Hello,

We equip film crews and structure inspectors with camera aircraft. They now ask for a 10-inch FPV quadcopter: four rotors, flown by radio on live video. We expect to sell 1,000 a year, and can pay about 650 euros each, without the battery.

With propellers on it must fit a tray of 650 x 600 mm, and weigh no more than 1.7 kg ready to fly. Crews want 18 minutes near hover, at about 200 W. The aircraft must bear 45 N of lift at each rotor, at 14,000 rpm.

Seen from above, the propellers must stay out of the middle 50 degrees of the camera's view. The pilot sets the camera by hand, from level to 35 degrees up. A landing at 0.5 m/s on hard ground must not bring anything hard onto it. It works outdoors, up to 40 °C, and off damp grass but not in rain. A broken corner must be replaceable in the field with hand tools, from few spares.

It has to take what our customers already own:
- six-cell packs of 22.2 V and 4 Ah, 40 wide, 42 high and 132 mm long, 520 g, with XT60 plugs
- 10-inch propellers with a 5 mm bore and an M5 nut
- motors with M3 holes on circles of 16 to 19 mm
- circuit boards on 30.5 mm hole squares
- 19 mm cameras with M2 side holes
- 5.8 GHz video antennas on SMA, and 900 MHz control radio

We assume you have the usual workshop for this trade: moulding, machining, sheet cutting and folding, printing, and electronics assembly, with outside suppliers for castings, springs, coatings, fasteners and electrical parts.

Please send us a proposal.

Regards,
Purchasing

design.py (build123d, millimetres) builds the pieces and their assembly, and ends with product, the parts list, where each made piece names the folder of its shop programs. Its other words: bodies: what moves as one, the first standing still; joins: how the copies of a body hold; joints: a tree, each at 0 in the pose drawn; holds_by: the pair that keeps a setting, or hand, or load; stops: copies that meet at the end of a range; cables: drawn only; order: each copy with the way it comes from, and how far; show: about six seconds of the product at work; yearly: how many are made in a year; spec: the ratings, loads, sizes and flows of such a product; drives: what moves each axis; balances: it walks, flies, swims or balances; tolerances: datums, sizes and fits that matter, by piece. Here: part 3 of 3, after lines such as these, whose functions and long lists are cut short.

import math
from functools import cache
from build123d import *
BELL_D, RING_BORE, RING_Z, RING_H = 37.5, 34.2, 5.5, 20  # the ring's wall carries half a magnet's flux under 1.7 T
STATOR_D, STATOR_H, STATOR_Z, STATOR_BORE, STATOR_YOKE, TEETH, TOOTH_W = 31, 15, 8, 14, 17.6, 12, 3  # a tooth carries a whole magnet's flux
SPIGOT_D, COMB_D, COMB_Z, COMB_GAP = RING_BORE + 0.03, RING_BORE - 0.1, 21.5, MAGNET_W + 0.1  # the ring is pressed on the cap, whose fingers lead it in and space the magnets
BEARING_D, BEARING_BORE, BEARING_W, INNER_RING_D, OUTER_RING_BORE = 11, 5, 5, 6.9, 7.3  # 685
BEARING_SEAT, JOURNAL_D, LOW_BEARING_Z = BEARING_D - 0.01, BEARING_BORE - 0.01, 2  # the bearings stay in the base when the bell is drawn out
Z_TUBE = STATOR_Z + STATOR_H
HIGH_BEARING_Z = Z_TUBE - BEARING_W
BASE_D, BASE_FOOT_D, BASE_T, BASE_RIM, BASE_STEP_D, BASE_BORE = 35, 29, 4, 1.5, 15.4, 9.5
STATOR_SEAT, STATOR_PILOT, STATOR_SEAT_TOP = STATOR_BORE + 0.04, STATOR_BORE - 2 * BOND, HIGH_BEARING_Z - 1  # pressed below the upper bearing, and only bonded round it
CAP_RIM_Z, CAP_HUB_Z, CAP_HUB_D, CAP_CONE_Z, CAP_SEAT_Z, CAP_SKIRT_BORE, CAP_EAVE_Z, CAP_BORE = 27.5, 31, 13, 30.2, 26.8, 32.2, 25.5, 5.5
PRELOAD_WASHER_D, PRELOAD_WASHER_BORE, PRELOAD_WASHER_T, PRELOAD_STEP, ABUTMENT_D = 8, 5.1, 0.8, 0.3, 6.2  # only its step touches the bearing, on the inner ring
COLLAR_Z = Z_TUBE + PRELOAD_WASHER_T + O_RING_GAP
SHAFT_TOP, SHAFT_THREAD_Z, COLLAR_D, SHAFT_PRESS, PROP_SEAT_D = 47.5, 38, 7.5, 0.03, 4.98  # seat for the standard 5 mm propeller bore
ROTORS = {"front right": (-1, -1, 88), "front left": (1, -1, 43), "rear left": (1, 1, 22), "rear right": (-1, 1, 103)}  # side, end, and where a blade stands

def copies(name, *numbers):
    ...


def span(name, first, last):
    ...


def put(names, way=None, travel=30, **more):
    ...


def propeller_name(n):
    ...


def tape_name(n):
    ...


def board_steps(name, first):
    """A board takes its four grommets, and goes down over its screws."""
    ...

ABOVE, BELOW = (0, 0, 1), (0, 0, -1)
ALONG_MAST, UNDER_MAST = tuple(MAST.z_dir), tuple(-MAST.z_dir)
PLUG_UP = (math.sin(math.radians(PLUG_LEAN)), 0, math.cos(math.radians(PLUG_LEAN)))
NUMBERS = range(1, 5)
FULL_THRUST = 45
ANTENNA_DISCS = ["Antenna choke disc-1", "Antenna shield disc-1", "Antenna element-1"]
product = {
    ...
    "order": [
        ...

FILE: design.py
        put("Foam tape-2", ABOVE), *board_steps("Power board", 1),
        put(span("Motor plug", 1, 12), ABOVE), put([tape_name(n) for n in NUMBERS], in_place="wound"), put(copies("Cable tie", 1, 2), in_place="tied"),
        {"group": "sink", "steps": [put("Heat sink-1"), put("Thermal pad-1", BELOW)]}, put("@sink", ABOVE), put(span("Stack spacer", 1, 4), ABOVE),
        *board_steps("Flight controller", 5), put(span("Board lock nut", 1, 4), ABOVE),
        put("Foam tape-1", ABOVE), put("Receiver-1", ABOVE),
        *board_steps("Video transmitter", 9), put(span("Board lock nut", 5, 8), ABOVE), put("Lead plug-1", (1, 0, 0)), put("Lead sleeve-1", in_place="threaded"),
        {"group": "tail", "steps": [put("Antenna holder-1"), put("SMA bulkhead-1", UNDER_MAST), put(copies("Flange screw, thread lock", 1, 2), ALONG_MAST),
                                    put("Control antenna-1", BELOW, 10), put(copies("Dipole tie", 1, 2), in_place="tied")]},
        put("@tail", ABOVE, 40),
        {"group": "nose", "steps": [put(["Camera-1", "Camera lens-1", "Camera socket-1"]),
                                    *[put(f"{name}-{n}", (side, 0, 0)) for n, side in ((1, 1), (2, -1)) for name in ("Camera cheek", "Camera spring washer", "Camera screw")]]},
        put("@nose", ABOVE, 45),
        put("Top plate-1", ABOVE), put(span("Top screw, thread lock", 1, 8), ABOVE), put("Battery pad-1", ABOVE),
        # The cap's base waits low on the stem while the discs are soldered in a jig that spaces them; then it is slid up and bonded
        {"group": "video antenna", "steps": [put("Antenna stem-1"), put("Antenna cap base-1", ALONG_MAST), *[put(disc, ALONG_MAST) for disc in ANTENNA_DISCS], put("Antenna cap top-1", ALONG_MAST)]},
        put("@video antenna", ALONG_MAST),
        # The buckles come sewn to their straps
        put(["Battery-1", "Battery end pad-1"], ABOVE), put(["Front strap-1", "Rear strap-1"], in_place="tied"), put("Strap buckle-1", (-1, 0, 0)), put("Strap buckle-2", (1, 0, 0)),
        put([propeller_name(n) for n in NUMBERS], ABOVE), put(span("Propeller lock nut", 1, 4), ABOVE),
        # Two of these plugs come on the pack's leads; the power plug is soldered on with the power board, and passed up through the top plate's window
        put("Balance plug-1", ABOVE), put("Power plug-1", ABOVE), put("Battery plug-1", PLUG_UP),
    ],
    # The bearing seats come to 11 M6. The ring is 0 to 0.03 tight on the cap, and the air gap stays over 0.2. The shoulders keep the O-ring's gap between 1.02 and 1.42
    "tolerances": {
        "Motor base": {"general": "ISO 2768-mK", "datums": [[0, BEARING_D / 2 + 1.5, 0], [0, BEARING_SEAT / 2, HIGH_BEARING_Z + 2]],
                       "features": [{"at": [0, BEARING_SEAT / 2, HIGH_BEARING_Z + 2], "size": "JS6"}, {"at": [0, BEARING_SEAT / 2, LOW_BEARING_Z + 2], "size": "JS6", "position": 0.02},
                                    {"at": [0, STATOR_SEAT / 2, STATOR_Z + 2], "size": "h6", "position": 0.02}, {"at": [0, STATOR_PILOT / 2, HIGH_BEARING_Z + 2], "size": "h7"},
                                    *[{"at": [0, (BASE_BORE + BEARING_SEAT) / 4, z], "place": 0.02} for z in (LOW_BEARING_Z + BEARING_W, HIGH_BEARING_Z)]]},
        "Motor shaft": {"general": "ISO 2768-mK", "datums": [[0, 1.9, LOW_BEARING_Z], [0, JOURNAL_D / 2, HIGH_BEARING_Z]],
                        "features": [{"at": [0, JOURNAL_D / 2, HIGH_BEARING_Z], "size": "h5"}, {"at": [0, (CAP_BORE + SHAFT_PRESS) / 2, CAP_SEAT_Z + 2], "size": "h5", "position": 0.01},
                                     {"at": [0, PROP_SEAT_D / 2, CAP_HUB_Z + 2], "size": "h6", "position": 0.01}, {"at": [0, COLLAR_D / 2 - 0.5, COLLAR_Z], "place": 0.02}]},
        "Preload washer": {"general": "ISO 2768-fH", "datums": [[0, (PRELOAD_WASHER_BORE + ABUTMENT_D) / 4, 0]], "features": [{"at": [0, ABUTMENT_D / 2, PRELOAD_WASHER_T], "place": 0.02}]},
        "Bell cap": {"general": "ISO 2768-fH", "datums": [[0, COLLAR_D / 2, CAP_SEAT_Z], [0, CAP_BORE / 2, CAP_SEAT_Z + 2]],
                     "features": [{"at": [0, CAP_BORE / 2, CAP_SEAT_Z + 2], "size": "H7"}, {"at": [0, SPIGOT_D / 2, Z_TUBE + 1.5], "size": "h6", "position": 0.02}]},
        "Rotor flux ring": {"general": "ISO 2768-fH", "datums": [[0, BELL_D / 2 - 0.4, RING_Z + RING_H], [0, RING_BORE / 2, Z_TUBE]],
                            "features": [{"at": [0, RING_BORE / 2, Z_TUBE], "size": "H6"}, {"at": [0, BELL_D / 2, Z_TUBE], "size": "h9", "position": 0.02}]},
    },
    "show": [
        {"move": {"camera tilt": -20}, "seconds": 0.7},
        {"move": {"camera tilt": 15}, "seconds": 0.8},
        {"move": {f"{name} rotor": 360 for name in ROTORS}, "seconds": 1.5},
        {"move": {f"{name} rotor": 2520 for name in ROTORS}, "seconds": 3, "steady": True},
    ],
    "spec": {"grams": 1580, "volts": 22.2, "watts": 250, "run_hours": 0.3, "rpm": 14000, "use": "outdoor",
             "loads": [{"on": f"Motor shaft-{n}", "newtons": FULL_THRUST, "way": list(ABOVE)} for n in NUMBERS]},
}
